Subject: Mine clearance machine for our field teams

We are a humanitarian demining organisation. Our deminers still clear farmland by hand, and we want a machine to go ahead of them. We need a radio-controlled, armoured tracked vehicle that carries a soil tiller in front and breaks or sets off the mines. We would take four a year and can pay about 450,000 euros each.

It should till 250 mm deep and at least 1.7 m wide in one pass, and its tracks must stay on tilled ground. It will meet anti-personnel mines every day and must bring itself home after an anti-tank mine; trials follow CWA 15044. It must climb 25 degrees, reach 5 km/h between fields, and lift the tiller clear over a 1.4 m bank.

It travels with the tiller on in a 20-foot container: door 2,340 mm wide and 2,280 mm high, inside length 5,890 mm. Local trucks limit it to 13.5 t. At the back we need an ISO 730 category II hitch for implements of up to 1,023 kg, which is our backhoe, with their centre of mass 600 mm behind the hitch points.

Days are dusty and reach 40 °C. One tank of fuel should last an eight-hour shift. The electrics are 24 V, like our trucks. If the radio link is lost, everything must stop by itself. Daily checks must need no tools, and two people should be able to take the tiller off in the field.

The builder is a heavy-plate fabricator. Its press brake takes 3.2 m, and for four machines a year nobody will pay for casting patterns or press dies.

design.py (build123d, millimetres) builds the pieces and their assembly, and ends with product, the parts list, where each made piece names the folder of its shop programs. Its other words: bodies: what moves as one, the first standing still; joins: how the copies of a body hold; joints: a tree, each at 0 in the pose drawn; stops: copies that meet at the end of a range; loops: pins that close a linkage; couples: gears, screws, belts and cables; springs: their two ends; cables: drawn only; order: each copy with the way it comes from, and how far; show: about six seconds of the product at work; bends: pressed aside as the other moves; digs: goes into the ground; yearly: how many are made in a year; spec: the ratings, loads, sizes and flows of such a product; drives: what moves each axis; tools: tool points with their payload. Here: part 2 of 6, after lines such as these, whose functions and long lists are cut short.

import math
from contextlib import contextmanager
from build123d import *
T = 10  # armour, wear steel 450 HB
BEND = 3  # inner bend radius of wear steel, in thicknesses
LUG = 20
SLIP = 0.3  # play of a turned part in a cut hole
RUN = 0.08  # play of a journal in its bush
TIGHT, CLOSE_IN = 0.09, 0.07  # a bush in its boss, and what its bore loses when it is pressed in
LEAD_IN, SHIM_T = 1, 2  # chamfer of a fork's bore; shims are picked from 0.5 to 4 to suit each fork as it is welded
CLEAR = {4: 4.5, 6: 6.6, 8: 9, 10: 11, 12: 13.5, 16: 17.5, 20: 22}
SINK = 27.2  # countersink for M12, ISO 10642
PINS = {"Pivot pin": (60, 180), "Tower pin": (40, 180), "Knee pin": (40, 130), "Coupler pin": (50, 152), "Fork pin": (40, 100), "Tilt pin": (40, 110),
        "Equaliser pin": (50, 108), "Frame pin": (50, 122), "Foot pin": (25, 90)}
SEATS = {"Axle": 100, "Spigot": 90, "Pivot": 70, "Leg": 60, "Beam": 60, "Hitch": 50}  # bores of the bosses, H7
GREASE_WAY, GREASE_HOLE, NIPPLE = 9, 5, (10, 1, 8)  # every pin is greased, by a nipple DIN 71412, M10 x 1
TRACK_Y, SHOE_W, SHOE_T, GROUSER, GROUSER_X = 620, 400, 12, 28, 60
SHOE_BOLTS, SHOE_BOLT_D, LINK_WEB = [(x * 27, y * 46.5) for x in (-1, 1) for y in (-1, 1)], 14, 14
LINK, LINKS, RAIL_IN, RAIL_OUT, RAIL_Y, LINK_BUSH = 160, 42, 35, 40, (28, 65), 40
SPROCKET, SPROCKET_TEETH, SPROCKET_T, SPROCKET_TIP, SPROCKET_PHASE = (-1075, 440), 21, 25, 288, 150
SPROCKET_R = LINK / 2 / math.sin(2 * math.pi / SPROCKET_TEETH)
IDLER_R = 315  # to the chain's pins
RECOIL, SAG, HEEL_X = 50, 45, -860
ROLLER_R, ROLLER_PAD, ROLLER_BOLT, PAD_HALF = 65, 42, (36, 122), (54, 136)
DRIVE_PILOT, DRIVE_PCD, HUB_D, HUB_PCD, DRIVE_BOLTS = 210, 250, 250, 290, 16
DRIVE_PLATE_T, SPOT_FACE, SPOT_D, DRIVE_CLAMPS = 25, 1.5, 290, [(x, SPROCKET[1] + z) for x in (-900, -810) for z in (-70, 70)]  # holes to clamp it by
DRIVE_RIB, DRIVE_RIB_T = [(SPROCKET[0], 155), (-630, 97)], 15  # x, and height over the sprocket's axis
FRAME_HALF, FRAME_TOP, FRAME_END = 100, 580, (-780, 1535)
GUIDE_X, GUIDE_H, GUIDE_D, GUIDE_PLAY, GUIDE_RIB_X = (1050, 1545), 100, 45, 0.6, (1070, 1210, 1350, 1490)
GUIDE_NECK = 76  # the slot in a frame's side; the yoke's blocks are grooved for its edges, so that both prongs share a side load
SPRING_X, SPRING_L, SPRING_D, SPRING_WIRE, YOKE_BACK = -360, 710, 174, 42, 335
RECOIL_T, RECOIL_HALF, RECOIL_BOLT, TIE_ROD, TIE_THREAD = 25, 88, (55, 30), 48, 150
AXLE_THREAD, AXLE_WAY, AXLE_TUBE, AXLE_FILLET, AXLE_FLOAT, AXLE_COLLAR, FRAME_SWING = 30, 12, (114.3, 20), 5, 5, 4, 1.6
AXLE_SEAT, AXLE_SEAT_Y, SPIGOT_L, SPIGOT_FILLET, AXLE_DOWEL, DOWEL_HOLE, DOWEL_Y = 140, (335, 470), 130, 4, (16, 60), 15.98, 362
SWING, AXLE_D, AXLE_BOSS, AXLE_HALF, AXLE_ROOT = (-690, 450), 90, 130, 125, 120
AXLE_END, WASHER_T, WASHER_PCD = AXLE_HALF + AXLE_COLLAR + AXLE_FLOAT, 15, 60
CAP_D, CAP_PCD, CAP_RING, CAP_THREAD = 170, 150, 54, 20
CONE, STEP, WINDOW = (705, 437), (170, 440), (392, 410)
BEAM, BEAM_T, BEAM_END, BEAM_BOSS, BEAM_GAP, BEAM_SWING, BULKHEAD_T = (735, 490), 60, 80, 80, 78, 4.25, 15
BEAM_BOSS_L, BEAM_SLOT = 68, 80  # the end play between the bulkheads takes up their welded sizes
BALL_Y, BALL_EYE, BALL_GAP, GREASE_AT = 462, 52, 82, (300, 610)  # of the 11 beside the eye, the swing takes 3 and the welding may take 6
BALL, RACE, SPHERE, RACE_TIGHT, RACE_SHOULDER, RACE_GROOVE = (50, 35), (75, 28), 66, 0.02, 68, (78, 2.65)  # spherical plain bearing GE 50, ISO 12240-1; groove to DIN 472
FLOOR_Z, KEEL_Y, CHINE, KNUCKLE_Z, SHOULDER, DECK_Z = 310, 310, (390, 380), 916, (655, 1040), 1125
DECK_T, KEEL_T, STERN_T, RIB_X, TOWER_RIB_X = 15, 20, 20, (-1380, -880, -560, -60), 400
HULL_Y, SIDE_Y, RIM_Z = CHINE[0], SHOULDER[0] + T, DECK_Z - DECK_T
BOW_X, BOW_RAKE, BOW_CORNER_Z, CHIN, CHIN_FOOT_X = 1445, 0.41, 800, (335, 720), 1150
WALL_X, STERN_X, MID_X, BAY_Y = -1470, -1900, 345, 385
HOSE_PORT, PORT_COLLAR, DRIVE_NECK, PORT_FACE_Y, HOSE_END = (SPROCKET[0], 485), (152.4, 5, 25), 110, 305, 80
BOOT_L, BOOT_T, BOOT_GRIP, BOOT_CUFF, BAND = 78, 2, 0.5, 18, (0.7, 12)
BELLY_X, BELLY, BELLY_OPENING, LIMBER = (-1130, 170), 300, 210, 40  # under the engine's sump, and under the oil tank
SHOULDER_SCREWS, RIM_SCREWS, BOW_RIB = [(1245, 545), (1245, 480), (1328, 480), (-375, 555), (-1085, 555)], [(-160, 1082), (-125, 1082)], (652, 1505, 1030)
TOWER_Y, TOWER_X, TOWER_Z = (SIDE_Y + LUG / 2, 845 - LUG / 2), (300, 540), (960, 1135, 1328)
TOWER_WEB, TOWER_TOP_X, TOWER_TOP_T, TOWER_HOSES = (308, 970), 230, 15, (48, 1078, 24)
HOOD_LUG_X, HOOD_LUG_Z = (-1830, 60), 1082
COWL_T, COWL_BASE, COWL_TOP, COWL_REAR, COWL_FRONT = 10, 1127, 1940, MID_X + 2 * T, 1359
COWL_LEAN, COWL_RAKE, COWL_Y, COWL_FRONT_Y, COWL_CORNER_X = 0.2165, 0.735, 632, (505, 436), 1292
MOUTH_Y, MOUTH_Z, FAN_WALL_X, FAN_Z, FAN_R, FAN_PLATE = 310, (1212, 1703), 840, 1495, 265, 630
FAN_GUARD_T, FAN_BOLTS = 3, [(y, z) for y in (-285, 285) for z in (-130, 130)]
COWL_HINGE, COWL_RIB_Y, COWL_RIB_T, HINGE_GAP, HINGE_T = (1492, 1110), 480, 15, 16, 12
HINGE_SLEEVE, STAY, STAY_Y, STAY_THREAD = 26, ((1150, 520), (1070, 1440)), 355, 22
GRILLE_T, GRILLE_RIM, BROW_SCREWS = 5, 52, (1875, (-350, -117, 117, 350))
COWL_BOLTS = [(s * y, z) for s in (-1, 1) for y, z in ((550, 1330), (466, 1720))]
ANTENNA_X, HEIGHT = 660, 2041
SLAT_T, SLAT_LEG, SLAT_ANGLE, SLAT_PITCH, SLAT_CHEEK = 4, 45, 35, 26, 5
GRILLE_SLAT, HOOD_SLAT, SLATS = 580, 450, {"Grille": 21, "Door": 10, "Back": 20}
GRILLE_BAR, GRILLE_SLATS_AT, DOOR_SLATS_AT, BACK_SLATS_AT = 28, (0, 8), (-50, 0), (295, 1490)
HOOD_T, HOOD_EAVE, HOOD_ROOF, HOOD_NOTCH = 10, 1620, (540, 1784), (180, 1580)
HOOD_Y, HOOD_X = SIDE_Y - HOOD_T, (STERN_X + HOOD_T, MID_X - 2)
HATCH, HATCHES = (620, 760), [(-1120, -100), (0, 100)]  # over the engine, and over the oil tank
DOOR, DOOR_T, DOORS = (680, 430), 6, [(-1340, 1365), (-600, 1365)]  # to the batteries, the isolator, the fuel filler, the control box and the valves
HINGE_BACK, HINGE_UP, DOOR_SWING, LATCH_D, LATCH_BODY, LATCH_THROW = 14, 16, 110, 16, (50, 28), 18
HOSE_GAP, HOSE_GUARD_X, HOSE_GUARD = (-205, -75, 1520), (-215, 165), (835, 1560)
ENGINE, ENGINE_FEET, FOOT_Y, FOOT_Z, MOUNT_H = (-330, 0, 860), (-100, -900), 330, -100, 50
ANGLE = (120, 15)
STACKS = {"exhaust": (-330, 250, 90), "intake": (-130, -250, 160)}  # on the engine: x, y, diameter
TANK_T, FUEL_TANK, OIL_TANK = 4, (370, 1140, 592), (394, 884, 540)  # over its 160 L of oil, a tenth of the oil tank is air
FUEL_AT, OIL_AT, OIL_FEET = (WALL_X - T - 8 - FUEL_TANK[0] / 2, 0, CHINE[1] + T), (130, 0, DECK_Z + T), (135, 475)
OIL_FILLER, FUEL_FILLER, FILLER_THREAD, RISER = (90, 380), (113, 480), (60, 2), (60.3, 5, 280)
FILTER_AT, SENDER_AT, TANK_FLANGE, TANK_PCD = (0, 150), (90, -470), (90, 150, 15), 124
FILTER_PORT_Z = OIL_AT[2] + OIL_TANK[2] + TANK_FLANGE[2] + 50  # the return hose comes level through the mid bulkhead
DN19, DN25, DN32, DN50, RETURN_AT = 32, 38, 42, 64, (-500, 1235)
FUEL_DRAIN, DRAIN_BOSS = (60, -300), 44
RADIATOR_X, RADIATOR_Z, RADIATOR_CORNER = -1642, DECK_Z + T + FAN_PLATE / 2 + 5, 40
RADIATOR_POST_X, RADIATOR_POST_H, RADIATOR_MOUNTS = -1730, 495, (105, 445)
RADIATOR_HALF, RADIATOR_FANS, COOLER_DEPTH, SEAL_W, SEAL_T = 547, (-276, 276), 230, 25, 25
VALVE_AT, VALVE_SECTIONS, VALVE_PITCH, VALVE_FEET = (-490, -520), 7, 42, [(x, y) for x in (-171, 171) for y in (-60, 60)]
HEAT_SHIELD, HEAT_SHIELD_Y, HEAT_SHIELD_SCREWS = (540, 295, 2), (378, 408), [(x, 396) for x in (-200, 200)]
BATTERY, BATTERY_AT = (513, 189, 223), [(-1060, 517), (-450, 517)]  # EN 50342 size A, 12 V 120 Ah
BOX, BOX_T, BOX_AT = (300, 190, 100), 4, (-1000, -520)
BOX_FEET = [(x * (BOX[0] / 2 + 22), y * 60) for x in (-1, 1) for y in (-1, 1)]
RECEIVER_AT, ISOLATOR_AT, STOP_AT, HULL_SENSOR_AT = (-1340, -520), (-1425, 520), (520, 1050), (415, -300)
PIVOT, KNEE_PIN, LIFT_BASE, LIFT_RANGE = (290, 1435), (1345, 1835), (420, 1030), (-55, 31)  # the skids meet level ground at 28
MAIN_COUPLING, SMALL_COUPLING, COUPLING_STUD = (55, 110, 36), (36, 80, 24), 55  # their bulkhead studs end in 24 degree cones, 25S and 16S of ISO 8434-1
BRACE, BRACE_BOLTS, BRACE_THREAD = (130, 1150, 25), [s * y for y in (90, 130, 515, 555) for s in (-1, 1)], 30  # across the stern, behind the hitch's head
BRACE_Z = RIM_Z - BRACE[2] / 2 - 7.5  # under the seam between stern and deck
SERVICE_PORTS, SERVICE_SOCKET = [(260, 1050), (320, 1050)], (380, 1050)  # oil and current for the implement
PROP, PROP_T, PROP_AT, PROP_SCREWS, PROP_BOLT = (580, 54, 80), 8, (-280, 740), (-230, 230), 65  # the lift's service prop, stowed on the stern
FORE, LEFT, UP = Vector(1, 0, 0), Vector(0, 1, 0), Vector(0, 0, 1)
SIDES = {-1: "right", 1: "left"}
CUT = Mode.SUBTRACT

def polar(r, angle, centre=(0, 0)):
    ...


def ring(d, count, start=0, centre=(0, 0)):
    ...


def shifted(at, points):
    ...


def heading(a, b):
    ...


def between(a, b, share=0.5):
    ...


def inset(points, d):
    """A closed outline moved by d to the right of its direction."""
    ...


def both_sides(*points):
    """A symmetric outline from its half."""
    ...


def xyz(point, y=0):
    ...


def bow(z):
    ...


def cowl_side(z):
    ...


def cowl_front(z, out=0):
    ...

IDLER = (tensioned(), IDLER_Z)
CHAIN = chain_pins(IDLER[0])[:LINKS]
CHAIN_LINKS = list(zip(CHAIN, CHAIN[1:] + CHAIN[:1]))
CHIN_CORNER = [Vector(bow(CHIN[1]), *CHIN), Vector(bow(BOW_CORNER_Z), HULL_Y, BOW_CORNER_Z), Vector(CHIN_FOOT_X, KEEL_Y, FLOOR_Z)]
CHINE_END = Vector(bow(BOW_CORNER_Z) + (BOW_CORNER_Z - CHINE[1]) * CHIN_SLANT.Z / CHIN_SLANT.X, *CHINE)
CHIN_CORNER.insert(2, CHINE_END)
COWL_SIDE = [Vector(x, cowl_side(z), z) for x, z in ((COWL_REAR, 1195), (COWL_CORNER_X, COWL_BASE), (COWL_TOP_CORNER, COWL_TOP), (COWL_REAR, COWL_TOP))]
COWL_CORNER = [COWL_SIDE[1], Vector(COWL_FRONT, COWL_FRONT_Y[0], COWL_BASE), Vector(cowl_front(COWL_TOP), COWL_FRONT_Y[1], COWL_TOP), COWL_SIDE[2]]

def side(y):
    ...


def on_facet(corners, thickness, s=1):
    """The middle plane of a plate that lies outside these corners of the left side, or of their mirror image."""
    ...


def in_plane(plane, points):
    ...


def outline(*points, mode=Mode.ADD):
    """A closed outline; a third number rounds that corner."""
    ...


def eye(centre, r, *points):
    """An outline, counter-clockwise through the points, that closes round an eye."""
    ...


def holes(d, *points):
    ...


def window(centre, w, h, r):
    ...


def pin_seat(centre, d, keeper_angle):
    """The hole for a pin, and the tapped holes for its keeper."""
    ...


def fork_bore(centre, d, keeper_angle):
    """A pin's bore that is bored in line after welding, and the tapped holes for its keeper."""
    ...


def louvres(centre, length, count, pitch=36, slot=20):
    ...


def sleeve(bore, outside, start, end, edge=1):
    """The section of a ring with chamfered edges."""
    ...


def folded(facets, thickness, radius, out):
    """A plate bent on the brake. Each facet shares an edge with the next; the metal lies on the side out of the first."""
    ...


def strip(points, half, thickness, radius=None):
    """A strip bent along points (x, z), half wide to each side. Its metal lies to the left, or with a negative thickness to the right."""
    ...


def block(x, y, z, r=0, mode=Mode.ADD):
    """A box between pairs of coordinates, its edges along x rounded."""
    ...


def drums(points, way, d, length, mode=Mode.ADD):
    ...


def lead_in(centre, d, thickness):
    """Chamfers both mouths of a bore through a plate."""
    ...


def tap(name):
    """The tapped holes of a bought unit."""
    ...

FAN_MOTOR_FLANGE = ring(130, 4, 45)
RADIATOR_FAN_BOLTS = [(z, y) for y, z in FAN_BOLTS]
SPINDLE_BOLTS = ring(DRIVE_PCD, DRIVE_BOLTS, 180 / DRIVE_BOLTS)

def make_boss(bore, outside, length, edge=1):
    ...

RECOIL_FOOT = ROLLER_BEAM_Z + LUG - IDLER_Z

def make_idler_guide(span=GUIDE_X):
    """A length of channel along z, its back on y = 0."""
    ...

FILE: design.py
def make_drive_plate():
    """Pilot and seats of the final drive are milled after welding."""
    with BuildPart() as part:
        with BuildSketch():
            eye(SPROCKET, 165, (-602, SPROCKET[1] - 105, 20), (-602, SPROCKET[1] + 105, 20))
            holes(DRIVE_PILOT + RUN, SPROCKET)
            holes(CLEAR[16], *shifted(SPROCKET, SPINDLE_BOLTS))
            holes(AXLE_BOSS + SLIP, SWING)
            holes(CLEAR[10], *DRIVE_CLAMPS)
        extrude(amount=DRIVE_PLATE_T / 2, both=True)
        for k in SIDES:
            drums([(*SPROCKET, k * DRIVE_PLATE_T / 2)], UP * -k, SPOT_D, SPOT_FACE, CUT)
        lead_in(SPROCKET, DRIVE_PILOT + RUN, DRIVE_PLATE_T - 2 * SPOT_FACE)
    return part.part


def make_axle_doubler():
    """Spreads the axle's load into the outer side of the frame."""
    with BuildPart() as part:
        with BuildSketch():
            outline((-778, 325, 10), (-368, 325, 120), (-368, 495, 10), (-545, 495, 20), (-590, 572, 20), (-778, 572, 30))
            holes(AXLE_BOSS + SLIP, SWING)
        extrude(amount=T / 2, both=True)
    return part.part


def make_drive_rib():
    """Two of these carry the chain's pull, which acts 110 beside the drive plate."""
    half = math.dist(*DRIVE_RIB) / 2
    with BuildPart() as part:
        with BuildSketch():
            outline((-half, 0), (half, 0), (half, 15), (half - 110, 80), (90 - half, 80), (-half, 40))
        extrude(amount=DRIVE_RIB_T / 2, both=True)
    return part.part


def make_equaliser_lug():
    """Two form the fork on a frame's inner side; x points inward from that side, and the pin lies on y = 0."""
    pin = (TRACK_Y - FRAME_HALF - BALL_Y, 0)
    with BuildPart() as part:
        with BuildSketch():
            outline((0, -215), (10, -215), (pin[0] + 45, -35, 40), (pin[0] + 45, 58, 10), (20, 88), (0, 88))
            fork_bore(pin, BALL[0], 90)
        extrude(amount=LUG / 2, both=True)
        lead_in(pin, BALL[0], LUG)
    return part.part


def make_lashing_cone():
    with BuildPart() as part:
        with BuildSketch(Plane.XZ):
            outline((0, 0), (65, 0), (65, 12), (55, 12), (36, 95), (27, 98), (27, 123), (25, 125), (0, 125))
        revolve(axis=Axis.Z)
    return part.part


def make_jack_pad():
    with BuildPart() as part:
        with BuildSketch():
            outline((-90, 0), (70, 0), (70, 55, 8), (-10, 55, 20), (-90, 10))
        extrude(amount=20, both=True)
    return part.part


def make_axle_washer():
    """Keeps the frame on its axle; grease passes through the middle."""
    with BuildPart() as part:
        with BuildSketch():
            Circle(AXLE_ROOT / 2 - 1)
            holes(CLEAR[12], (0, 0), *ring(WASHER_PCD, 4, 45))
        extrude(amount=WASHER_T / 2, both=True)
    return part.part


def make_cap_ring():
    with BuildPart() as part:
        add(make_boss(AXLE_BOSS + SLIP, CAP_D, CAP_RING))
        drums([(*p, CAP_RING / 2) for p in ring(CAP_PCD, 8)], -UP, 8, CAP_THREAD, CUT)
    return part.part


def make_axle_cap():
    with BuildPart() as part:
        with BuildSketch():
            Circle(CAP_D / 2)
            holes(CLEAR[8], *ring(CAP_PCD, 8))
            holes(NIPPLE[0], (0, 0))
        extrude(amount=T / 2, both=True)
    return part.part


def make_sprocket():
    """Every second gap takes a bush of the chain, so that the teeth wear in turn."""
    seat = LINK_BUSH / 2 + 0.05
    with BuildPart() as part:
        with BuildSketch():
            Circle(SPROCKET_TIP)
            with PolarLocations(SPROCKET_R, SPROCKET_TEETH, SPROCKET_PHASE):
                Circle(seat, mode=CUT)
                outline(polar(seat, 120), (0, 0), polar(seat, -120), polar(50, -30, polar(seat, -120)), polar(50, 30, polar(seat, 120)), mode=CUT)
            holes(HUB_D + SLIP, (0, 0))
            holes(CLEAR[16], *ring(HUB_PCD, DRIVE_BOLTS))
        extrude(amount=SPROCKET_T / 2, both=True)
    return part.part


# ---- Bought running gear

def make_chain():
    with BuildPart() as part:
        with BuildSketch(Plane.XY.offset(RAIL_Y[0]), Plane.XY.offset(-RAIL_Y[1])):
            outline(*inset(CHAIN, RAIL_OUT))
            outline(*inset(CHAIN, -RAIL_IN), mode=CUT)
            with Locations(*[Location(polar(RAIL_OUT - LINK_WEB - 16, heading(a, b) - 90, between(a, b)), heading(a, b)) for a, b in CHAIN_LINKS]):
                Rectangle(84, 32, mode=CUT)
        extrude(amount=RAIL_Y[1] - RAIL_Y[0])
        drums([(*p, -RAIL_Y[1] - 7) for p in CHAIN], UP, LINK_BUSH, 2 * RAIL_Y[1] + 14)
        seats = [Plane(polar(RAIL_OUT - LINK_WEB / 2, heading(a, b) - 90, between(a, b)), polar(1, heading(a, b)), polar(1, heading(a, b) - 90)) for a, b in CHAIN_LINKS]
        with Locations(*seats), Locations(*SHOE_BOLTS):
            Cylinder(SHOE_BOLT_D / 2 + 0.05, LINK_WEB + 2, mode=CUT)
    return part.part


def make_shoe():
    """A double grouser shoe with its four bolts and their nuts; z points out of the track."""
    top = SHOE_T + GROUSER
    with BuildPart() as part:
        with BuildSketch(Plane.XZ):
            outline(*both_sides((LINK / 2 - 3, 0), (LINK / 2 - 3, SHOE_T), (GROUSER_X + 10, SHOE_T), (GROUSER_X + 5, top), (GROUSER_X - 5, top), (GROUSER_X - 11, SHOE_T)))
        extrude(amount=SHOE_W / 2, both=True)
        with BuildSketch():
            with GridLocations(LINK, sum(RAIL_Y), 2, 2):
                Rectangle(18, 22)
        extrude(amount=SHOE_T, mode=CUT)
        drums([(*p, SHOE_T) for p in SHOE_BOLTS], UP, 22, 9)
        drums([(*p, 0) for p in SHOE_BOLTS], -UP, SHOE_BOLT_D, LINK_WEB)
        with BuildSketch(Plane.XY.offset(-LINK_WEB)), Locations(*SHOE_BOLTS):
            Rectangle(22, 22)
        extrude(amount=-14)
    return part.part


def make_roller_shell():
    with BuildPart() as part:
        with BuildSketch(Plane.XY):
            half = [(20.05, 81), (76, 81), (80, 77), (80, 73), (ROLLER_R, RAIL_Y[1] + 3), (ROLLER_R, RAIL_Y[0] - 3), (52, 20)]
            outline(*half, *[(r, -y) for r, y in reversed(half)])
        revolve(axis=Axis.Y)
    return part.part


def make_roller_axle():
    half, end = PAD_HALF
    with BuildPart() as part:
        drums([(0, -100, 0)], LEFT, 40, 200)
        with BuildSketch(Plane.XZ.offset(81.5), Plane.XZ.offset(-end)):
            outline(*both_sides((half, ROLLER_PAD), (half, -8), (28, -36, 20)))
        extrude(amount=end - 81.5)
        tap("Roller axle")
    return part.part


def make_idler_wheel():
    tread = math.sqrt(IDLER_R ** 2 - (LINK / 2) ** 2) - RAIL_IN - 0.1
    half = [(30.05, 62), (65, 62), (80, 40), (tread - 30, 40), (tread - 22, RAIL_Y[1]), (tread, RAIL_Y[1]), (tread, RAIL_Y[0] - 2), (tread + 20, RAIL_Y[0] - 6)]
    with BuildPart() as part:
        with BuildSketch():
            outline(*half, *[(r, -y) for r, y in reversed(half)])
        revolve(axis=Axis.Y)
    return part.part


def make_idler_yoke():
    reach = FRAME_HALF + GUIDE_D - T - GUIDE_PLAY
    with BuildPart() as part:
        drums([(0, -reach, 0)], LEFT, 60, 2 * reach)
        for s in SIDES:
            block((-70, 70), (s * 62.5, s * reach), (GUIDE_PLAY - GUIDE_H / 2, GUIDE_H / 2 - GUIDE_PLAY))
            block((-YOKE_BACK, 0), (s * 68, s * 86), (-35, 35))
            for k in SIDES:
                block((-70, 70), (s * (FRAME_HALF - T - GUIDE_PLAY), s * (FRAME_HALF + GUIDE_PLAY)), (k * (GUIDE_NECK / 2 - 2 * GUIDE_PLAY), k * GUIDE_H), mode=CUT)
        block((-YOKE_BACK, 35 - YOKE_BACK), (-86, 86), (-45, 45))
        drums([(-YOKE_BACK, 0, 0)], FORE, 40, 25, CUT)
    return part.part


def make_track_adjuster():
    """Tie rod, stop sleeve, guide plate and grease cylinder, from the spring's rear end; the grease valve lies behind the frame's window."""
    tail, yoke, r = -RECOIL_T - TIE_THREAD, IDLER[0] - YOKE_BACK - SPRING_X, TIE_ROD / 2
    with BuildPart() as part:
        with BuildSketch():
            outline((tail, 0), (tail, r), (RECOIL, r), (RECOIL, 42), (SPRING_L, 42), (SPRING_L, 45), (yoke - 45, 45), (yoke - 45, 32), (yoke, 32), (yoke, 20.01),
                    (yoke + 22, 20.01), (yoke + 22, 0))
        revolve(axis=Axis.X)
        block((SPRING_L, SPRING_L + LUG), (-RECOIL_HALF, RECOIL_HALF), (RECOIL_FOOT + GUIDE_PLAY, -RECOIL_FOOT - GUIDE_PLAY), 10)
        drums([(WINDOW[0] - SPRING_X, 0, 0)], LEFT, 22, 72)
    return part.part


def make_recoil_spring():
    with BuildPart() as part:
        with BuildSketch():
            Circle(SPRING_D / 2)
            Circle(SPRING_D / 2 - SPRING_WIRE, mode=CUT)
        extrude(amount=SPRING_L)
    return part.part


def make_drive_spindle():
    """The final drive's fixed part: piston motor and brake, flange, spindle, and the carrier with its three planets. z points out of the machine, x up."""
    seat = -FRAME_HALF - SPOT_FACE
    with BuildPart() as part:
        with BuildSketch(Plane.XZ):
            outline((0, -205), (80, -205), (DRIVE_PILOT / 2, -170), (DRIVE_PILOT / 2, seat), (143, seat), (143, -68), (118, -68), (118, -46), (85, -46), (85, 70),
                (20, 70), (20, -150), (0, -150))
        revolve(axis=Axis.Z)
        drums([(HOSE_PORT[1] - SPROCKET[1], 0, -170)], -UP, DRIVE_NECK, TRACK_Y - 170 - PORT_FACE_Y)
        drums([(*p, 70) for p in ring(128, 3)], UP, 36, 70)
        drums([(*p, 76) for p in ring(128, 3)], UP, 84, 58)
        tap("Drive spindle")
    return part.part


def make_drive_hub():
    """Its turning housing with the ring gear, the sprocket flange and the cover."""
    flange = -SPROCKET_T / 2
    with BuildPart() as part:
        with BuildSketch(Plane.XZ):
            outline((85.05, -45.5), (162, -45.5), (162, flange), (HUB_D / 2, flange), (HUB_D / 2, 165), (112, 180), (106, 180), (106, 206), (100, 212), (0, 212), (0, 195),
                (90, 195), (90, 150), (107, 150), (107, 70), (85.05, 70))
        revolve(axis=Axis.Z)
        with BuildSketch(Plane.XY.offset(212)), PolarLocations(88, 12):
            RegularPolygon(6.5, 6, major_radius=False)  # the cover's screws
        extrude(amount=5)
        tap("Drive hub")
    return part.part


def make_drive_sun():
    with BuildPart() as part:
        drums([(0, 0, -149.5)], UP, 39.9, 344)
        drums([(0, 0, 76)], UP, 43, 58)
        drums([(0, 0, 152)], UP, 178, 30)
    return part.part


# ---- Hull

BELLY_SCREWS = [(x * (BELLY / 2 - 25), y * (BELLY / 2 - 25)) for x in (-1, 0, 1) for y in (-1, 0, 1) if x or y]
SHOULDER_ANGLE = heading((HULL_Y, KNUCKLE_Z), SHOULDER)
SHOULDER_OUT = Vector(0, *polar(1, SHOULDER_ANGLE - 90))

SHOULDER_SEATS = [Vector(x, y, KNUCKLE_Z + (y - HULL_Y) * math.tan(math.radians(SHOULDER_ANGLE))) for x, y in SHOULDER_SCREWS]


def make_hull_floor():
    bilge = lambda s: [(WALL_X, s * KEEL_Y, FLOOR_Z), (CHIN_FOOT_X, s * KEEL_Y, FLOOR_Z), (CHINE_END.X, s * HULL_Y, CHINE[1]), (WALL_X, s * HULL_Y, CHINE[1])]
    with BuildPart() as part:
        folded([bilge(-1), [*bilge(-1)[:2], *bilge(1)[1::-1]], bilge(1)], T, BEND * T, -UP)
        with BuildSketch(Plane.XY.offset(FLOOR_Z)):
            with Locations(*[(x, 0) for x in BELLY_X]):
                RectangleRounded(BELLY + 2, BELLY + 2, 31)
            with Locations((BEAM[0], 0)):
                Circle(LIMBER / 2)  # drains the equaliser's tunnel
        extrude(amount=-T, mode=CUT)
    return part.part


def make_hull_side_left():
    row = lambda y, z: [(bow(z), y, z), (WALL_X, y, z)]
    knuckle, shoulder = row(HULL_Y, KNUCKLE_Z), row(*SHOULDER)
    stop = BEAM_END / 2 / math.cos(math.radians(BEAM_SWING)) + (HULL_Y + T) * math.tan(math.radians(BEAM_SWING))
    with BuildPart() as part:
        folded([[(WALL_X, *CHINE), CHINE_END, CHIN_CORNER[1], *knuckle], [*knuckle, *shoulder[::-1]], [*shoulder, *row(SHOULDER[0], RIM_Z)[::-1]]], T, BEND * T, LEFT)
        with BuildSketch(side(HULL_Y)):
            with Locations(SWING):
                Circle((AXLE_ROOT + SLIP) / 2)
            with Locations(HOSE_PORT):
                Circle(PORT_COLLAR[0] / 2 - PORT_COLLAR[1])
            with Locations(BEAM):
                RectangleRounded(BEAM_SLOT, 2 * stop, 8)  # its ends stop the equaliser
            with Locations(STAY[0]):
                Circle(CLEAR[12] / 2)
        extrude(amount=-T, mode=CUT)
        drums(SHOULDER_SEATS, SHOULDER_OUT, 12, T, CUT)
        drums([xyz(p, SHOULDER[0]) for p in [(HOOD_LUG_X[1], HOOD_LUG_Z), *RIM_SCREWS]], LEFT, 10, T, CUT)
    return part.part


def make_hull_side_right():
    with BuildPart() as part:
        add(mirror(make_hull_side_left(), Plane.XZ, mode=Mode.PRIVATE))
    return part.part


def make_bow():
    """Bow and chin in one plate."""
    face = both_sides(CHIN, (HULL_Y, BOW_CORNER_Z), (HULL_Y + T, BOW_CORNER_Z + 15), (HULL_Y + T, KNUCKLE_Z - 16), (HULL_Y + 30, KNUCKLE_Z), (SIDE_Y, SHOULDER[1] - 10),
        (SIDE_Y, RIM_Z - 4))
    chin = [(bow(CHIN[1]), CHIN[0], CHIN[1]), (CHIN_FOOT_X, KEEL_Y, FLOOR_Z)]
    with BuildPart() as part:
        folded([[(bow(z), y, z) for y, z in face], [*chin, *[(x, -y, z) for x, y, z in chin[::-1]]]], T, BEND * T, FORE)
    return part.part


def make_chin_corner():
    with BuildPart() as part:
        with BuildSketch():
            outline(*in_plane(on_facet(CHIN_CORNER, T), CHIN_CORNER))
        extrude(amount=T / 2, both=True)
    return part.part


def make_keel_plate():
    with BuildPart() as part:
        with BuildSketch():
            outline((WALL_X + 15, 30 - KEEL_Y), (CHIN_FOOT_X - 15, 30 - KEEL_Y), (CHIN_FOOT_X - 15, KEEL_Y - 30), (WALL_X + 15, KEEL_Y - 30))
            for x in BELLY_X:
                window((x, 0), BELLY_OPENING, BELLY_OPENING, 30)
                holes(12, *shifted((x, 0), BELLY_SCREWS))
            holes(LIMBER, (BEAM[0], 0))
        extrude(amount=KEEL_T / 2, both=True)
    return part.part


def make_sunk_plate(length, width, corner, screws):
    """Armour on countersunk screws M12, whose heads lie flush in its face at +z."""
    with BuildPart() as part:
        with BuildSketch():
            RectangleRounded(length, width, corner)
        extrude(amount=T / 2, both=True)
        with Locations(*[(*p, T / 2) for p in screws]):
            CounterSinkHole(CLEAR[12] / 2, SINK / 2, T, 90)
    return part.part


def make_belly_cover():
    """Lies flush in the floor; a blast presses it on to the keel plate."""
    return make_sunk_plate(BELLY, BELLY, 30, BELLY_SCREWS)


DRIVE_HOSES = {"forward": (-29, 0), "reverse": (29, 0), "brake": (-16, -38), "pickup": (16, -38), "drain": (0, 38)}  # on the port block: x, z


def make_port_collar():
    return make_tube(*PORT_COLLAR)


def make_port_seal():
    """A bellows from the hull's collar to the motor's port block: its wide cuff and its folds."""
    wide, narrow, fold = PORT_COLLAR[0] / 2, DRIVE_NECK / 2, (BOOT_L - 2 * BOOT_CUFF) / 4
    wall = [(wide, 0), *[(r, BOOT_CUFF + k * fold) for k, r in enumerate((wide, wide + 12, narrow + 15, wide + 4, narrow))], (narrow, BOOT_L - BOOT_CUFF + BOOT_T)]
    skin, lining = (inset([(wide, -1), *wall, (narrow, BOOT_L)], t)[1:-1] for t in (BOOT_T, -BOOT_GRIP))
    with BuildPart() as part:
        with BuildSketch(Plane.XZ):
            outline(*lining, *skin[::-1])
        revolve(axis=Axis.Z)
    return part.part


def make_seal_cuff():
    """The bellows' narrow end, which swings with the motor."""
    return make_tube(DRIVE_NECK + 2 * BOOT_T, BOOT_T + BOOT_GRIP, BOOT_CUFF - BOOT_T)


def make_band_clamp(seat):
    """A worm-drive clamp round a cuff on this diameter."""
    (t, width), r = BAND, seat / 2 + BOOT_T
    with BuildPart() as part:
        add(make_tube(2 * (r + t), t, width))
        block((r + t / 2, r + 10), (-10, 10), (-width / 2, width / 2))
        drums([(r + 5, 10, 0)], LEFT, 7, 8)
    return part.part


def make_bow_rib():
    _, front, low = BOW_RIB
    face = lambda z: (bow(z) + T * math.hypot(1, BOW_RAKE), z)
    with BuildPart() as part:
        with BuildSketch():
            outline(face(low), (front, low), (front, RIM_Z - 5, 8), face(RIM_Z - 5))
        extrude(amount=T / 2, both=True)
    return part.part


HULL_FOOT = [(KEEL_Y + 18, FLOOR_Z + KEEL_T), (HULL_Y, CHINE[1] + 15)]


def make_hull_frame(opening=(330, 420)):
    with BuildPart() as part:
        with BuildSketch():
            outline(*both_sides(*HULL_FOOT, (HULL_Y, KNUCKLE_Z - 35), (HULL_Y - 6, KNUCKLE_Z + 2), (HULL_Y + 32, KNUCKLE_Z + 15.1), (SHOULDER[0] - 28, SHOULDER[1] - 13),
                (SHOULDER[0], SHOULDER[1] + 25), (SHOULDER[0], RIM_Z)))
            outline(*both_sides((*opening, 60), (opening[0], RIM_Z + 1)), mode=CUT)
            holes(LIMBER, *both_sides((120, FLOOR_Z + KEEL_T)))  # water and oil run to the belly covers
        extrude(amount=LUG / 2, both=True)
    return part.part


def make_tower_frame():
    return make_hull_frame((200, 760))


BOW_LINER, CHIN_LINER = [(bow(z), z) for z in (1090, 750)], [between((bow(CHIN[1]), CHIN[1]), (CHIN_FOOT_X, FLOOR_Z), k) for k in (0.07, 0.95)]


def make_bow_liner():
    return make_flat(math.dist(*BOW_LINER), 2 * CHIN[0] - 20, LUG)


def make_chin_liner():
    return make_flat(math.dist(*CHIN_LINER), 2 * KEEL_Y - 60, LUG)


def make_beam_bulkhead():
    """The two are welded in on a mandrel through their holes."""
    with BuildPart() as part:
        with BuildSketch():
            outline(*both_sides(*HULL_FOOT, (HULL_Y, 760)))
            pin_seat((0, BEAM[1]), PINS["Equaliser pin"][0], 90)
        extrude(amount=BULKHEAD_T / 2, both=True)
    return part.part


def make_equaliser():
    """Each end is a saddle for an eye, which is welded all round."""
    with BuildPart() as part:
        with BuildSketch():
            outline(*both_sides((80, -66), (330, -BEAM_END / 2), (BALL_Y - 40, -BEAM_END / 2), (BALL_Y - 40, BEAM_END / 2), (330, BEAM_END / 2), (80, 66)))
            holes(2 * BALL_EYE + SLIP, *both_sides((BALL_Y, 0)))
            holes(BEAM_BOSS + SLIP, (0, 0))
        extrude(amount=BEAM_T / 2, both=True)
    return part.part


def make_beam_eye():
    """The seat of a spherical bearing, between a shoulder and a circlip's groove."""
    r, seat, shoulder, end, half = BALL_EYE, (RACE[0] - RACE_TIGHT) / 2, RACE_SHOULDER / 2, BEAM_T / 2, RACE[1] / 2
    with BuildPart() as part:
        with BuildSketch(Plane.XZ):
            outline((shoulder, -end), (r - 1, -end), (r, 1 - end), (r, end - 1), (r - 1, end), (seat + LEAD_IN, end), (seat, end - LEAD_IN), (seat, -half), (shoulder, -half))
        revolve(axis=Axis.Z)
        drums([(0, 0, half)], UP, *RACE_GROOVE, CUT)
    return part.part


def make_equaliser_ball():
    """The spherical bearing's inner ring."""
    with BuildPart() as part:
        with BuildSketch(Plane.XZ):
            Circle(SPHERE / 2)
            outline((BALL[0] / 2, -BALL[1] / 2), (SPHERE, -BALL[1] / 2), (SPHERE, BALL[1] / 2), (BALL[0] / 2, BALL[1] / 2), mode=Mode.INTERSECT)
        revolve(axis=Axis.Z)
    return part.part


def make_ball_race():
    with BuildPart() as part:
        with BuildSketch(Plane.XZ):
            sleeve(BALL[0], RACE[0], -RACE[1] / 2, RACE[1] / 2)
            Circle((SPHERE + RUN) / 2, mode=CUT)
        revolve(axis=Axis.Z)
    return part.part


def make_stub_axle():
    """z = 0 is the middle of the track. The frame floats on it by 5 each way: 1.3 for the arc of the equaliser's end, the rest for the welded sizes."""
    r, end, spigot, shoulder = (AXLE_D - RUN) / 2, AXLE_END, (SEATS["Spigot"] + TIGHT) / 2, AXLE_SEAT_Y[1] - TRACK_Y
    root = shoulder - SPIGOT_L
    with BuildPart() as part:
        with BuildSketch(Plane.XZ):
            outline((0, root), (spigot - 1, root), (spigot, root + 3), (spigot, shoulder, SPIGOT_FILLET), (AXLE_ROOT / 2, shoulder), (AXLE_ROOT / 2, -end), (r, -end, AXLE_FILLET),
                (r, end - 3), (r - 1, end), (0, end))
        revolve(axis=Axis.Z)
        drums([(*p, end) for p in ring(WASHER_PCD, 4, 45)], -UP, 12, AXLE_THREAD, CUT)
        drums([(0, 0, end)], -UP, AXLE_WAY, end + GREASE_HOLE, CUT)
        drums([(0, 0, 0)], LEFT, GREASE_HOLE, AXLE_D, CUT)
        drums([(AXLE_ROOT / 2, 0, DOWEL_Y - TRACK_Y)], -FORE, DOWEL_HOLE, AXLE_DOWEL[1], CUT)
    return part.part


def make_axle_seat():
    """Passes through the hull's side up to its shoulder; z = 0 is its middle."""
    inner, wall, outer, dowel = (y - sum(AXLE_SEAT_Y) / 2 for y in (AXLE_SEAT_Y[0], HULL_Y + T, AXLE_SEAT_Y[1], DOWEL_Y))
    bore, neck, head, mouth = SEATS["Spigot"] / 2, AXLE_ROOT / 2, AXLE_SEAT / 2, SPIGOT_FILLET
    with BuildPart() as part:
        with BuildSketch(Plane.XZ):
            outline((bore + 1, inner), (neck - 1, inner), (neck, inner + 1), (neck, wall), (head, wall), (head, outer - 1), (head - 1, outer), (bore + mouth, outer),
                (bore, outer - mouth), (bore, inner + 1))
        revolve(axis=Axis.Z)
        drums([(neck, 0, dowel)], -FORE, DOWEL_HOLE, neck, CUT)
    return part.part


def make_axle_dowel():
    """Its thread takes a puller."""
    d, length = AXLE_DOWEL
    with BuildPart() as part:
        drums([(0, 0, 0)], -UP, d + 0.018, length)
        chamfer(part.edges().filter_by(GeomType.CIRCLE), LEAD_IN)
        drums([(0, 0, 0)], -UP, 8, 18, CUT)
    return part.part


def make_tube(d, wall, length):
    with BuildPart() as part:
        with BuildSketch():
            Circle(d / 2)
            Circle(d / 2 - wall, mode=CUT)
        extrude(amount=length / 2, both=True)
    return part.part


def make_axle_tube():
    return make_tube(*AXLE_TUBE, 2 * AXLE_SEAT_Y[0])


def make_engine_bracket():
    leg, wall = ANGLE
    with BuildPart() as part:
        with BuildSketch():
            outline((0, 0), (leg, 0), (leg, wall), (wall, wall), (wall, leg), (0, leg))
        extrude(amount=70, both=True)
        drums([(HULL_Y - FOOT_Y, 0, 0)], LEFT, 16, wall, CUT)
    return part.part


FUEL_BOLTS = [(y, FUEL_AT[2] + FUEL_TANK[2] + 45) for y in (-400, 400)]


def make_rear_wall():
    with BuildPart() as part:
        with BuildSketch():
            outline(*both_sides((KEEL_Y + 5, FLOOR_Z - T), (HULL_Y + 15, CHINE[1]), (SIDE_Y, CHINE[1]), (SIDE_Y, RIM_Z)))
            holes(10, *FUEL_BOLTS)
            window((0, 1050), 260, 80, 30)
        extrude(amount=T / 2, both=True)
    return part.part


def make_stern_side():
    with BuildPart() as part:
        with BuildSketch():
            outline((STERN_X + STERN_T, CHINE[1]), (WALL_X - T, CHINE[1]), (WALL_X - T, RIM_Z), (STERN_X + STERN_T, RIM_Z))
            holes(10, (HOOD_LUG_X[0], HOOD_LUG_Z))
        extrude(amount=T / 2, both=True)
    return part.part


def make_stern_floor():
    with BuildPart() as part:
        with BuildSketch():
            with Locations(((STERN_X + STERN_T + WALL_X - T) / 2, 0)):
                Rectangle(WALL_X - T - STERN_X - STERN_T, 2 * SHOULDER[0])
            holes(DRAIN_BOSS + 12, *shifted(FUEL_AT, [FUEL_DRAIN]))
        extrude(amount=T / 2, both=True)
    return part.part


def make_stern():
    with BuildPart() as part:
        with BuildSketch():
            outline(*both_sides((SIDE_Y, CHINE[1]), (SIDE_Y, RIM_Z)))
            holes(20, *both_sides(STOP_AT), SERVICE_SOCKET)
            holes(SMALL_COUPLING[2] + 1, *SERVICE_PORTS)
            holes(12, *[(PROP_AT[0], PROP_AT[1] + z) for z in PROP_SCREWS])
            holes(CLEAR[12], *[(y, BRACE_Z) for y in BRACE_BOLTS])
            window((150, 1030), 90, 50, 20)
        extrude(amount=STERN_T / 2, both=True)
    return part.part


def make_stern_brace():
    """Carries the hitch cylinder's pull to the stern's sides. It lies over the fuel tank, so it is screwed in after it; x = 0 is the edge that is tapped."""
    depth, length, thickness = BRACE
    with BuildPart() as part:
        with BuildSketch():
            Rectangle(depth, length, align=(Align.MIN, Align.CENTER))
        extrude(amount=thickness / 2, both=True)
        drums([(0, y, 0) for y in BRACE_BOLTS], FORE, 12, BRACE_THREAD, CUT)
    return part.part


OIL_BOLTS = shifted(OIL_AT, [(x * OIL_FEET[0], y * OIL_FEET[1]) for x in SIDES for y in SIDES])
STRAP_FEET = [(0, s * (BATTERY[1] / 2 + 22)) for s in SIDES]
SMALL_FEET = [(0, -70), (0, 70)]
HEAT_SHIELD_BOLTS = [p for x, _ in BATTERY_AT for p in shifted((x, 0), HEAT_SHIELD_SCREWS)]


def make_rear_deck():
    with BuildPart() as part:
        with BuildSketch():
            outline((STERN_X, -SIDE_Y), (MID_X, -SIDE_Y), (MID_X, SIDE_Y), (STERN_X, SIDE_Y))
            outline((WALL_X + 30, -BAY_Y, 40), (MID_X - 25, -BAY_Y, 40), (MID_X - 25, BAY_Y, 40), (WALL_X + 30, BAY_Y, 40), mode=CUT)
            window((FUEL_AT[0] + 3, 0), FUEL_TANK[0] + 14, FUEL_TANK[1] + 24, 18)
            holes(12, *OIL_BOLTS)
            holes(10, GREASE_AT, *shifted(VALVE_AT, VALVE_FEET), *[p for at in BATTERY_AT for p in shifted(at, STRAP_FEET)])
            holes(8, *shifted(BOX_AT, BOX_FEET), *shifted(RECEIVER_AT, SMALL_FEET), *shifted(ISOLATOR_AT, SMALL_FEET), *HEAT_SHIELD_BOLTS)
        extrude(amount=DECK_T / 2, both=True)
    return part.part


def make_front_deck():
    with BuildPart() as part:
        with BuildSketch():
            outline((MID_X, -SIDE_Y), (bow(RIM_Z) + 8, -SIDE_Y), (bow(RIM_Z) + 8, SIDE_Y), (MID_X, SIDE_Y))
            window((905, 0), 890, 900, 60)
            holes(8, *shifted(HULL_SENSOR_AT, SMALL_FEET))
        extrude(amount=DECK_T / 2, both=True)
    return part.part


def make_tower_plate():
    (rear, front), (base, deck, _) = TOWER_X, TOWER_Z
    with BuildPart() as part:
        with BuildSketch():
            outline((rear, 995), (rear + 40, base), (front, base, 10), (front, 1322), (440, 1345), (370, 1500), (290, 1565), (198, 1541), (198, 1331, 10), (MID_X, 1319, 15),
                (MID_X, 1200), (rear, deck))
            pin_seat(LIFT_BASE, 40, 90)
            fork_bore(PIVOT, 60, -90)
            window((452, 1232), 34, 110, 10)
        extrude(amount=LUG / 2, both=True)
        lead_in(PIVOT, 60, LUG)
    return part.part


# Floor, wall, tie, back and top make a box that carries the outer cheek's half of the lift's couple
TOWER_GAP = TOWER_Y[1] - TOWER_Y[0] - LUG
TOWER_TIE = (1100, 1170)
TOWER_FLOOR = ((TOWER_WEB[0] + LUG - 2, TOWER_WEB[1]), (TOWER_X[1] - 10, TOWER_WEB[1]))
TOWER_TOP = ((TOWER_TOP_X, TOWER_Z[2]), (TOWER_WEB[0] + 3 * LUG, TOWER_Z[2]))


def make_tower_floor():
    return make_flat(math.dist(*TOWER_FLOOR), TOWER_GAP, LUG)


def make_tower_web(top):
    """Stands across a tower, with two holes for the lift cylinder's hoses."""
    y, z, d = TOWER_HOSES
    with BuildPart() as part:
        with BuildSketch():
            outline(*both_sides((TOWER_GAP / 2, TOWER_WEB[1] + LUG), (TOWER_GAP / 2, top)))
            holes(d, *both_sides((y, z)))
        extrude(amount=LUG / 2, both=True)
    return part.part


def make_tower_wall():
    return make_tower_web(TOWER_Z[1] - 5)


def make_tower_back():
    return make_tower_web(TOWER_Z[2])


def make_tower_tie():
    return make_flat(TOWER_GAP, TOWER_TIE[1] - TOWER_TIE[0], LUG)


def make_tower_top():
    return make_flat(math.dist(*TOWER_TOP), TOWER_GAP, TOWER_TOP_T)


def make_tower_knee():
    slope = (SHOULDER[1] - KNUCKLE_Z) / (SHOULDER[0] - HULL_Y)
    under = lambda y: KNUCKLE_Z + (y - HULL_Y) * slope - T * math.hypot(1, slope)
    with BuildPart() as part:
        with BuildSketch():
            outline((530, TOWER_Z[0]), (SIDE_Y, TOWER_Z[0]), (SIDE_Y, under(SIDE_Y)), (530, under(530)))
        extrude(amount=7.5, both=True)
    return part.part


def make_mid_bulkhead():
    """Ties the towers together and closes the cowl at the back."""
    with BuildPart() as part:
        with BuildSketch():
            outline(*both_sides((SIDE_Y, DECK_Z), (SIDE_Y, 1480), (cowl_side(1560) + COWL_T, 1560), (cowl_side(COWL_TOP) + COWL_T, COWL_TOP + COWL_T)))
            holes(CLEAR[10], *COWL_BOLTS)
            window((0, FILTER_PORT_Z), 600, 90, 30)
            holes(DN32 + 28, RETURN_AT)  # passes the hose's end
            for s in SIDES:
                louvres((s * 190, 1860), 340, 3)
        extrude(amount=T / 2, both=True)
    return part.part


def make_hinge_lug():
    face = lambda z: (bow(z) + T * math.hypot(1, BOW_RAKE), z)
    with BuildPart() as part:
        with BuildSketch():
            eye(COWL_HINGE, 27, face(1090), face(985), (1527, 990))
            holes(CLEAR[20], COWL_HINGE)
        extrude(amount=HINGE_T / 2, both=True)
    return part.part


def make_hinge_sleeve():
    """The hinge's bolt clamps it between the lugs; the cowl's rib turns on it."""
    return make_boss(20.5, HINGE_SLEEVE, HINGE_GAP, 0.5)


# ---- Cowl

FRONT_PLANE = Plane((cowl_front(sum(MOUTH_Z) / 2), 0, sum(MOUTH_Z) / 2), LEFT, (1, 0, COWL_RAKE))
MOUTH_H = (MOUTH_Z[1] - MOUTH_Z[0]) * math.hypot(1, COWL_RAKE)
SIDE_PLANE = on_facet(COWL_SIDE, COWL_T)
GRILLE_SCREWS = [*both_sides((MOUTH_Y + 35, MOUTH_H / 2 + 28), (MOUTH_Y + 35, 10)), (0, MOUTH_H / 2 + 28)]
BROW_SEATS = [Vector(cowl_front(BROW_SCREWS[0]), y, BROW_SCREWS[0]) for y in BROW_SCREWS[1]]
GUARD_SCREWS, GUARD_THREAD = [(0, -48), (0, 48)], 24


def make_cowl_front():
    """Front and roof in one plate."""
    whole = lambda *points: [*points, *[Vector(p.X, -p.Y, p.Z) for p in points[::-1]]]
    with BuildPart() as part:
        folded([whole(*COWL_CORNER[1:3]), whole(COWL_CORNER[2], *COWL_SIDE[2:])], COWL_T, BEND * COWL_T, FORE)
        with BuildSketch(FRONT_PLANE):
            RectangleRounded(2 * MOUTH_Y, MOUTH_H, 5)
            with Locations(*GRILLE_SCREWS):
                Circle(6)
        extrude(amount=COWL_T, mode=CUT)
        drums(BROW_SEATS, FRONT_PLANE.z_dir, 10, COWL_T, CUT)
        drums([(ANTENNA_X, 0, COWL_TOP)], UP, 12, COWL_T, CUT)
        drums([(*p, COWL_TOP) for p in shifted((ANTENNA_X, 0), GUARD_SCREWS)], UP, CLEAR[8], COWL_T, CUT)
    return part.part


SLAT_EDGE = SLAT_T * math.sin(math.radians(SLAT_ANGLE))
SLAT_RIDGE = polar(SLAT_LEG, SLAT_ANGLE, (SLAT_EDGE, 0))


def slat_window(bank, centre, length):
    """The first and the last slat lie on the plate, outside it."""
    window(centre, length, (SLATS[bank] - 1) * SLAT_PITCH - 2 * SLAT_T, 5)


def make_slat(length):
    """From the plate along x, its ridge up."""
    with BuildPart() as part:
        strip([(SLAT_EDGE, 0), SLAT_RIDGE, (2 * SLAT_RIDGE[0] - SLAT_EDGE, 0)], length / 2, SLAT_T)
    return part.part


def make_grille_slat():
    return make_slat(GRILLE_SLAT)


def make_hood_slat():
    return make_slat(HOOD_SLAT)


def make_slat_cheek(bank):
    """Closes the ends of a bank of slats, and carries them."""
    (reach, rise), half = SLAT_RIDGE, (SLATS[bank] - 1) * SLAT_PITCH / 2
    with BuildPart() as part:
        with BuildSketch():
            outline((0, -half), (2 * reach, -half), (2 * reach, half + SLAT_T), (reach, half + SLAT_T + rise, 10), (0, half + SLAT_T))
        extrude(amount=SLAT_CHEEK / 2, both=True)
    return part.part


def make_grille_cheek():
    return make_slat_cheek("Grille")


def make_door_cheek():
    return make_slat_cheek("Door")


def make_back_cheek():
    return make_slat_cheek("Back")


def make_grille():
    """Two fields over the fan's mouth, with a bar between them; the slats are welded behind them."""
    with BuildPart() as part:
        with BuildSketch():
            outline(*both_sides((MOUTH_Y + GRILLE_RIM, -MOUTH_H / 2 - 4, 10), (MOUTH_Y + GRILLE_RIM, MOUTH_H / 2 + GRILLE_RIM - 5, 10)))
            for at in shifted(GRILLE_SLATS_AT, both_sides(((GRILLE_SLAT + GRILLE_BAR) / 4, 0))):
                slat_window("Grille", at, (GRILLE_SLAT - GRILLE_BAR) / 2)
            holes(CLEAR[12], *GRILLE_SCREWS)
        extrude(amount=GRILLE_T)
    return part.part


def make_cowl_stay():
    """A gas strut, shut, from its lower ball joint along x. Two carry the tipped cowl, stop it at 50 degrees and lock there."""
    length = math.dist(*STAY)
    with BuildPart() as part:
        drums([(0, 0, 0)], FORE, 14, length)
        drums([(length - 30, 0, 0)], -FORE, 28, 480)
        drums([(30, 0, 0)], FORE, 20, 300)  # the locking tube
        drums([(0, -14, 0)], LEFT, 26, HULL_Y - STAY_Y + 14)
        drums([(length, 14, 0)], -LEFT, 26, STAY_Y - MOUTH_Y - COWL_T + 14)
        tap("Cowl stay")
    return part.part


def make_cowl_side():
    with BuildPart() as part:
        with BuildSketch():
            outline(*in_plane(SIDE_PLANE, COWL_SIDE))
            for k in range(9):
                z = 1535 + 34 * k
                outline(*in_plane(SIDE_PLANE, [(x, cowl_side(h), h) for x, h in ((420, z), (635 + 14 * k, z), (643 + 14 * k, z + 19), (420, z + 19))]), mode=CUT)
            holes(8, *in_plane(SIDE_PLANE, [(x, cowl_side(1500), 1500) for x in (440, 600)]))
        extrude(amount=COWL_T / 2, both=True)
    return part.part


def make_cowl_corner():
    with BuildPart() as part:
        with BuildSketch():
            low, high = COWL_CORNER[:2], COWL_CORNER[:1:-1]
            outline(*in_plane(on_facet(COWL_CORNER, COWL_T), [*low, *[b + (a - b) * 0.016 for a, b in zip(low, high)][::-1]]))
        extrude(amount=COWL_T / 2, both=True)
    return part.part


def make_cowl_frame():
    with BuildPart() as part:
        with BuildSketch():
            outline(*both_sides((cowl_side(1195) + COWL_T, 1195), (cowl_side(COWL_TOP) + COWL_T, COWL_TOP + COWL_T)))
            outline(*both_sides((cowl_side(1180) - 75, 1180), (cowl_side(COWL_TOP - 25) - 75, COWL_TOP - 25, 30)), mode=CUT)
            holes(10, *COWL_BOLTS)
        extrude(amount=T / 2, both=True)
    return part.part


def make_cowl_rib():
    with BuildPart() as part:
        with BuildSketch():
            outline((cowl_front(1590, COWL_T), 1590), (cowl_front(COWL_BASE + 8, COWL_T), COWL_BASE + 8), (1464, COWL_BASE + 8), (1476, 1086, 10), (1518, 1086, 20),
                (1518, 1138), (1463, 1200), (1112, 1578))
            holes(HINGE_SLEEVE + SLIP, COWL_HINGE)
        extrude(amount=COWL_RIB_T / 2, both=True)
    return part.part


def make_cowl_sill():
    with BuildPart() as part:
        strip([(cowl_front(1198, COWL_T), 1198), (1432, 1192), (1455, COWL_BASE + 2)], COWL_RIB_Y - COWL_RIB_T / 2, 6)
    return part.part


DUCT_Z = MOUTH_Z[0] - COWL_T


def make_duct_side():
    top = COWL_BASE + (COWL_FRONT - FAN_WALL_X - 25) / COWL_RAKE
    with BuildPart() as part:
        with BuildSketch():
            outline((FAN_WALL_X + COWL_T, DUCT_Z - 12), (cowl_front(DUCT_Z - 12), DUCT_Z - 12), (cowl_front(top), top), (FAN_WALL_X + COWL_T, top))
            holes(FAN_HOSE + 3, *FAN_HOSES)
            holes(6, *[p for at in FAN_HOSES for p in shifted(at, GLAND_SCREWS)])
            holes(CLEAR[12], STAY[1])
        extrude(amount=COWL_T / 2, both=True)
    return part.part


FAN_HOSES, FAN_HOSE, GLAND_SCREWS, GLAND_T = [(947, 1543), (1016, 1459), (937, 1392)], 19, ring(52, 4, 45), 4


def make_hose_grommet():
    """Flanged, on four screws."""
    with BuildPart() as part:
        drums([(0, 0, 0)], UP, 68, GLAND_T)
        drums([(0, 0, 0)], UP, 32, 14)
        drums([(0, 0, 0)], UP, FAN_HOSE, 14, CUT)
        drums([(*p, 0) for p in GLAND_SCREWS], UP, CLEAR[6], GLAND_T, CUT)
    return part.part


def make_duct_floor():
    with BuildPart() as part:
        with BuildSketch():
            outline((FAN_WALL_X + COWL_T, -MOUTH_Y), (cowl_front(MOUTH_Z[0]), -MOUTH_Y), (cowl_front(MOUTH_Z[0]), MOUTH_Y), (FAN_WALL_X + COWL_T, MOUTH_Y))
        extrude(amount=COWL_T / 2, both=True)
    return part.part


def make_fan_wall():
    with BuildPart() as part:
        with BuildSketch():
            Rectangle(2 * MOUTH_Y + 40, FAN_PLATE)
            Circle(FAN_R + 5, mode=CUT)
            holes(CLEAR[10], *FAN_BOLTS)
        extrude(amount=COWL_T / 2, both=True)
    return part.part


def make_spider(corners, bolts):
    """Carries a fan's motor on six pairs of spokes."""
    with BuildPart() as part:
        with BuildSketch():
            outline(*both_sides(*corners))
            Circle(FAN_R, mode=CUT)
            with PolarLocations(FAN_R / 2 + 2, 6), Locations((0, -13), (0, 13)):
                Rectangle(FAN_R, 10)
            Circle(110)
            holes(50, (0, 0))
            holes(CLEAR[8], *FAN_MOTOR_FLANGE)
            holes(CLEAR[10], *bolts)
        extrude(amount=COWL_T / 2, both=True)
    return part.part


def make_fan_spider():
    return make_spider([(FAN_PLATE / 2, k * FAN_PLATE / 2, 20) for k in SIDES], FAN_BOLTS)


def make_radiator_spider():
    """Its corners are cut away for the radiator's hoses."""
    return make_spider([(160, -FAN_PLATE / 2), (FAN_R + 10, -130), (FAN_R + 10, 130), (160, FAN_PLATE / 2)], RADIATOR_FAN_BOLTS)


def make_fan_guard():
    """A bought wire guard: rings with gaps of 9 on eight spokes, four of which end in eyes."""
    with BuildPart() as part:
        with BuildSketch():
            for r in range(FAN_R + 10, 90, -12):
                Circle(r)
                Circle(r - FAN_GUARD_T, mode=CUT)
            for p in [*FAN_BOLTS, *[polar(FAN_R + 5, a) for a in (68, 112, 248, 292)]]:
                with Locations(Location(between(polar(96, heading((0, 0), p)), p), heading((0, 0), p))):
                    Rectangle(math.hypot(*p) - 92, 5)
            with Locations(*FAN_BOLTS):
                Circle(12)
            holes(CLEAR[10], *FAN_BOLTS)
        extrude(amount=FAN_GUARD_T)
    return part.part


def make_antenna_guard():
    height = HEIGHT - COWL_TOP - COWL_T
    with BuildPart() as part:
        with BuildSketch(Plane.XZ):
            outline((12.5, 0), (65, 0), (65, 28), (22, height), (0, height), (0, 72), (12.5, 72))
        revolve(axis=Axis.Z)
        drums([(*p, 0) for p in GUARD_SCREWS], UP, 8, GUARD_THREAD, CUT)
    return part.part


def make_antenna():
    with BuildPart() as part:
        drums([(0, 0, 0)], UP, 22, 15)
        drums([(0, 0, -14)], UP, 12, 78)
    return part.part


# ---- Rear hood

HANDLE_SPAN, HANDLE_H, HANDLE_D = 130, 55, 12

def make_hood_side_left():
    (rear, front), (notch_x, notch_z) = HOOD_X, HOOD_NOTCH
    eave = [(front, HOOD_Y, HOOD_EAVE), (rear, HOOD_Y, HOOD_EAVE)]
    gap_rear, gap_front, gap_top = HOSE_GAP
    wall = [(rear, HOOD_Y, DECK_Z), (notch_x, HOOD_Y, DECK_Z), (notch_x, HOOD_Y, notch_z - 40), (notch_x + 40, HOOD_Y, notch_z), (front, HOOD_Y, notch_z), *eave]
    with BuildPart() as part:
        folded([wall, [*eave, (rear, *HOOD_ROOF), (front, *HOOD_ROOF)]], HOOD_T, BEND * HOOD_T, LEFT)
        with BuildSketch(side(HOOD_Y)):
            with Locations(*DOORS):
                RectangleRounded(DOOR[0] - 80, DOOR[1] - 80, 40)
            outline((gap_rear, DECK_Z), (gap_front, DECK_Z), (gap_front, gap_top, 20), (gap_rear, gap_top, 20))  # open below, so that the hood lifts off the hoses
        extrude(amount=-HOOD_T, mode=CUT)
    return part.part


def make_hood_side_right():
    with BuildPart() as part:
        add(mirror(make_hood_side_left(), Plane.XZ, mode=Mode.PRIVATE))
    return part.part


def make_hood_roof():
    with BuildPart() as part:
        with BuildSketch():
            outline((HOOD_X[0], -HOOD_ROOF[0]), (HOOD_X[1], -HOOD_ROOF[0]), (HOOD_X[1], HOOD_ROOF[0]), (HOOD_X[0], HOOD_ROOF[0]))
            for at in HATCHES:
                window(at, HATCH[0] - 90, HATCH[1] - 90, 40)
            for x, y, d in STACKS.values():
                holes(d + 24, (ENGINE[0] + x, y))
        extrude(amount=HOOD_T / 2, both=True)
    return part.part


def make_hood_back():
    with BuildPart() as part:
        with BuildSketch():
            outline(*both_sides((SIDE_Y, DECK_Z), (SIDE_Y, HOOD_EAVE), (HOOD_ROOF[0] + 3, HOOD_ROOF[1] + HOOD_T)))
            for at in both_sides(BACK_SLATS_AT):
                slat_window("Back", at, HOOD_SLAT)
        extrude(amount=HOOD_T / 2, both=True)
    return part.part


def make_hood_hatch():
    with BuildPart() as part:
        with BuildSketch():
            RectangleRounded(*HATCH, 30)
        extrude(amount=DOOR_T / 2, both=True)
    return part.part


def make_hood_door():
    with BuildPart() as part:
        with BuildSketch():
            RectangleRounded(*DOOR, 20)
            slat_window("Door", DOOR_SLATS_AT, HOOD_SLAT)
        extrude(amount=DOOR_T / 2, both=True)
    return part.part


def make_hinge_base():
    """A weld-on hinge's fixed leaf with its pin along z; x runs along the shut door, y away from the wall. Its shoulder stops the door."""
    with BuildPart() as part:
        with BuildSketch():
            outline((0, 0), polar(24, DOOR_SWING), (-40, -6), (-40, -HINGE_UP), (0, -HINGE_UP))
            Circle(10)
        extrude(amount=40, both=True)
        drums([(0, 0, -20.2)], UP, 20.4, 40.4, CUT)
        drums([(0, 0, -21)], UP, 10, 42)
    return part.part


def make_hinge_leaf():
    with BuildPart() as part:
        with BuildSketch():
            outline((0, 0), (0, DOOR_T - HINGE_UP), (60, DOOR_T - HINGE_UP), (60, 0))
            Circle(10)
            holes(10.1, (0, 0))
        extrude(amount=20, both=True)
    return part.part


def make_latch_body():
    """A weld-on spring bolt's case, from its front face; the bolt points along z."""
    length, width = LATCH_BODY
    with BuildPart() as part:
        block((-width / 2, width / 2), (-width / 2, width / 2), (-length, 0))
        drums([(0, 0, 0)], -UP, LATCH_D + 0.1, 20, CUT)
        drums([(0, 0, -20)], -UP, 22, LATCH_THROW + 6, CUT)
        drums([(0, 0, 0)], -UP, 10.1, length, CUT)
    return part.part


def make_latch_bolt():
    r, knob = LATCH_D / 2, -LATCH_BODY[0] - 4
    with BuildPart() as part:
        with BuildSketch(Plane.XZ):
            outline((0, LATCH_THROW - 2), (r - 2, LATCH_THROW - 2), (r, LATCH_THROW - 4), (r, -20), (10.9, -20), (10.9, -26), (5, -26), (5, knob), (13, knob - 8), (13, knob - 16, 4),
                (0, knob - 16))
        revolve(axis=Axis.Z)
    return part.part


def make_latch_eye():
    height = DOOR_T + LATCH_BODY[1] / 2
    with BuildPart() as part:
        with BuildSketch():
            eye((0, height), 18, (-25, 0), (25, 0))
            holes(LATCH_D + 1, (0, height))
        extrude(amount=T / 2, both=True)
    return part.part


def make_hose_guard():
    """Armour over the slack of the arms' hoses; x points away from the hood's side."""
    reach, top = HOSE_GUARD[0] - SIDE_Y, HOSE_GUARD[1]
    with BuildPart() as part:
        strip([(0, top), (reach, top), (reach, DECK_Z)], (HOSE_GUARD_X[1] - HOSE_GUARD_X[0]) / 2, -DOOR_T)
    return part.part


def make_hose_guard_end():
    reach, top = HOSE_GUARD[0] - SIDE_Y, HOSE_GUARD[1]
    with BuildPart() as part:
        with BuildSketch():
            outline((0, DECK_Z), (reach, DECK_Z), (reach, top, (BEND + 1) * DOOR_T), (0, top))
        extrude(amount=DOOR_T / 2, both=True)
    return part.part


def make_radiator_seal():
    with BuildPart() as part:
        with BuildSketch():
            RectangleRounded(2 * RADIATOR_HALF, FAN_PLATE, RADIATOR_CORNER)
            window((0, 0), 2 * (RADIATOR_HALF - SEAL_W), FAN_PLATE - 2 * SEAL_W, RADIATOR_CORNER - SEAL_W)
        extrude(amount=SEAL_T)
    return part.part


def make_radiator_post():
    """Of the idler guides' channel."""
    with BuildPart() as part:
        add(make_idler_guide((0, RADIATOR_POST_H)))
        drums([(0, 0, h - RADIATOR_POST_H / 2) for h in RADIATOR_MOUNTS], LEFT, CLEAR[16], T, CUT)
    return part.part


def make_hood_lug():
    with BuildPart() as part:
        with BuildSketch():
            eye((0, 0), 58, (40, 110, 10), (-40, 110, 10))
            holes(CLEAR[10], (0, 0))
        extrude(amount=T / 2, both=True)
    return part.part


def make_handle():
    with BuildPart() as part:
        with BuildLine() as path:
            FilletPolyline((-HANDLE_SPAN / 2, 0, 0), (-HANDLE_SPAN / 2, 0, HANDLE_H), (HANDLE_SPAN / 2, 0, HANDLE_H), (HANDLE_SPAN / 2, 0, 0), radius=2 * HANDLE_D)
        with BuildSketch(Pos(-HANDLE_SPAN / 2, 0)):
            Circle(HANDLE_D / 2)
        sweep(path=path.line)
    return part.part


# ---- Tanks and electrics

def make_tank_half(size, ports=()):
    """One wall and the top; a second half, turned over, gives the other wall and the bottom."""
    x, y, z = size
    with BuildPart() as part:
        strip([(-x / 2, TANK_T - z / 2), (-x / 2, z / 2), (x / 2, z / 2)], y / 2 - TANK_T, -TANK_T, 6)
        for at, d in ports:
            drums([(*at, z / 2)], -UP, d, TANK_T, CUT)
    return part.part


def make_fuel_tank_top():
    return make_tank_half(FUEL_TANK, [(FUEL_FILLER, 48), (SENDER_AT, TANK_FLANGE[0])])


def make_fuel_tank_bottom():
    return make_tank_half(FUEL_TANK, [((-FUEL_DRAIN[0], FUEL_DRAIN[1]), 26)])
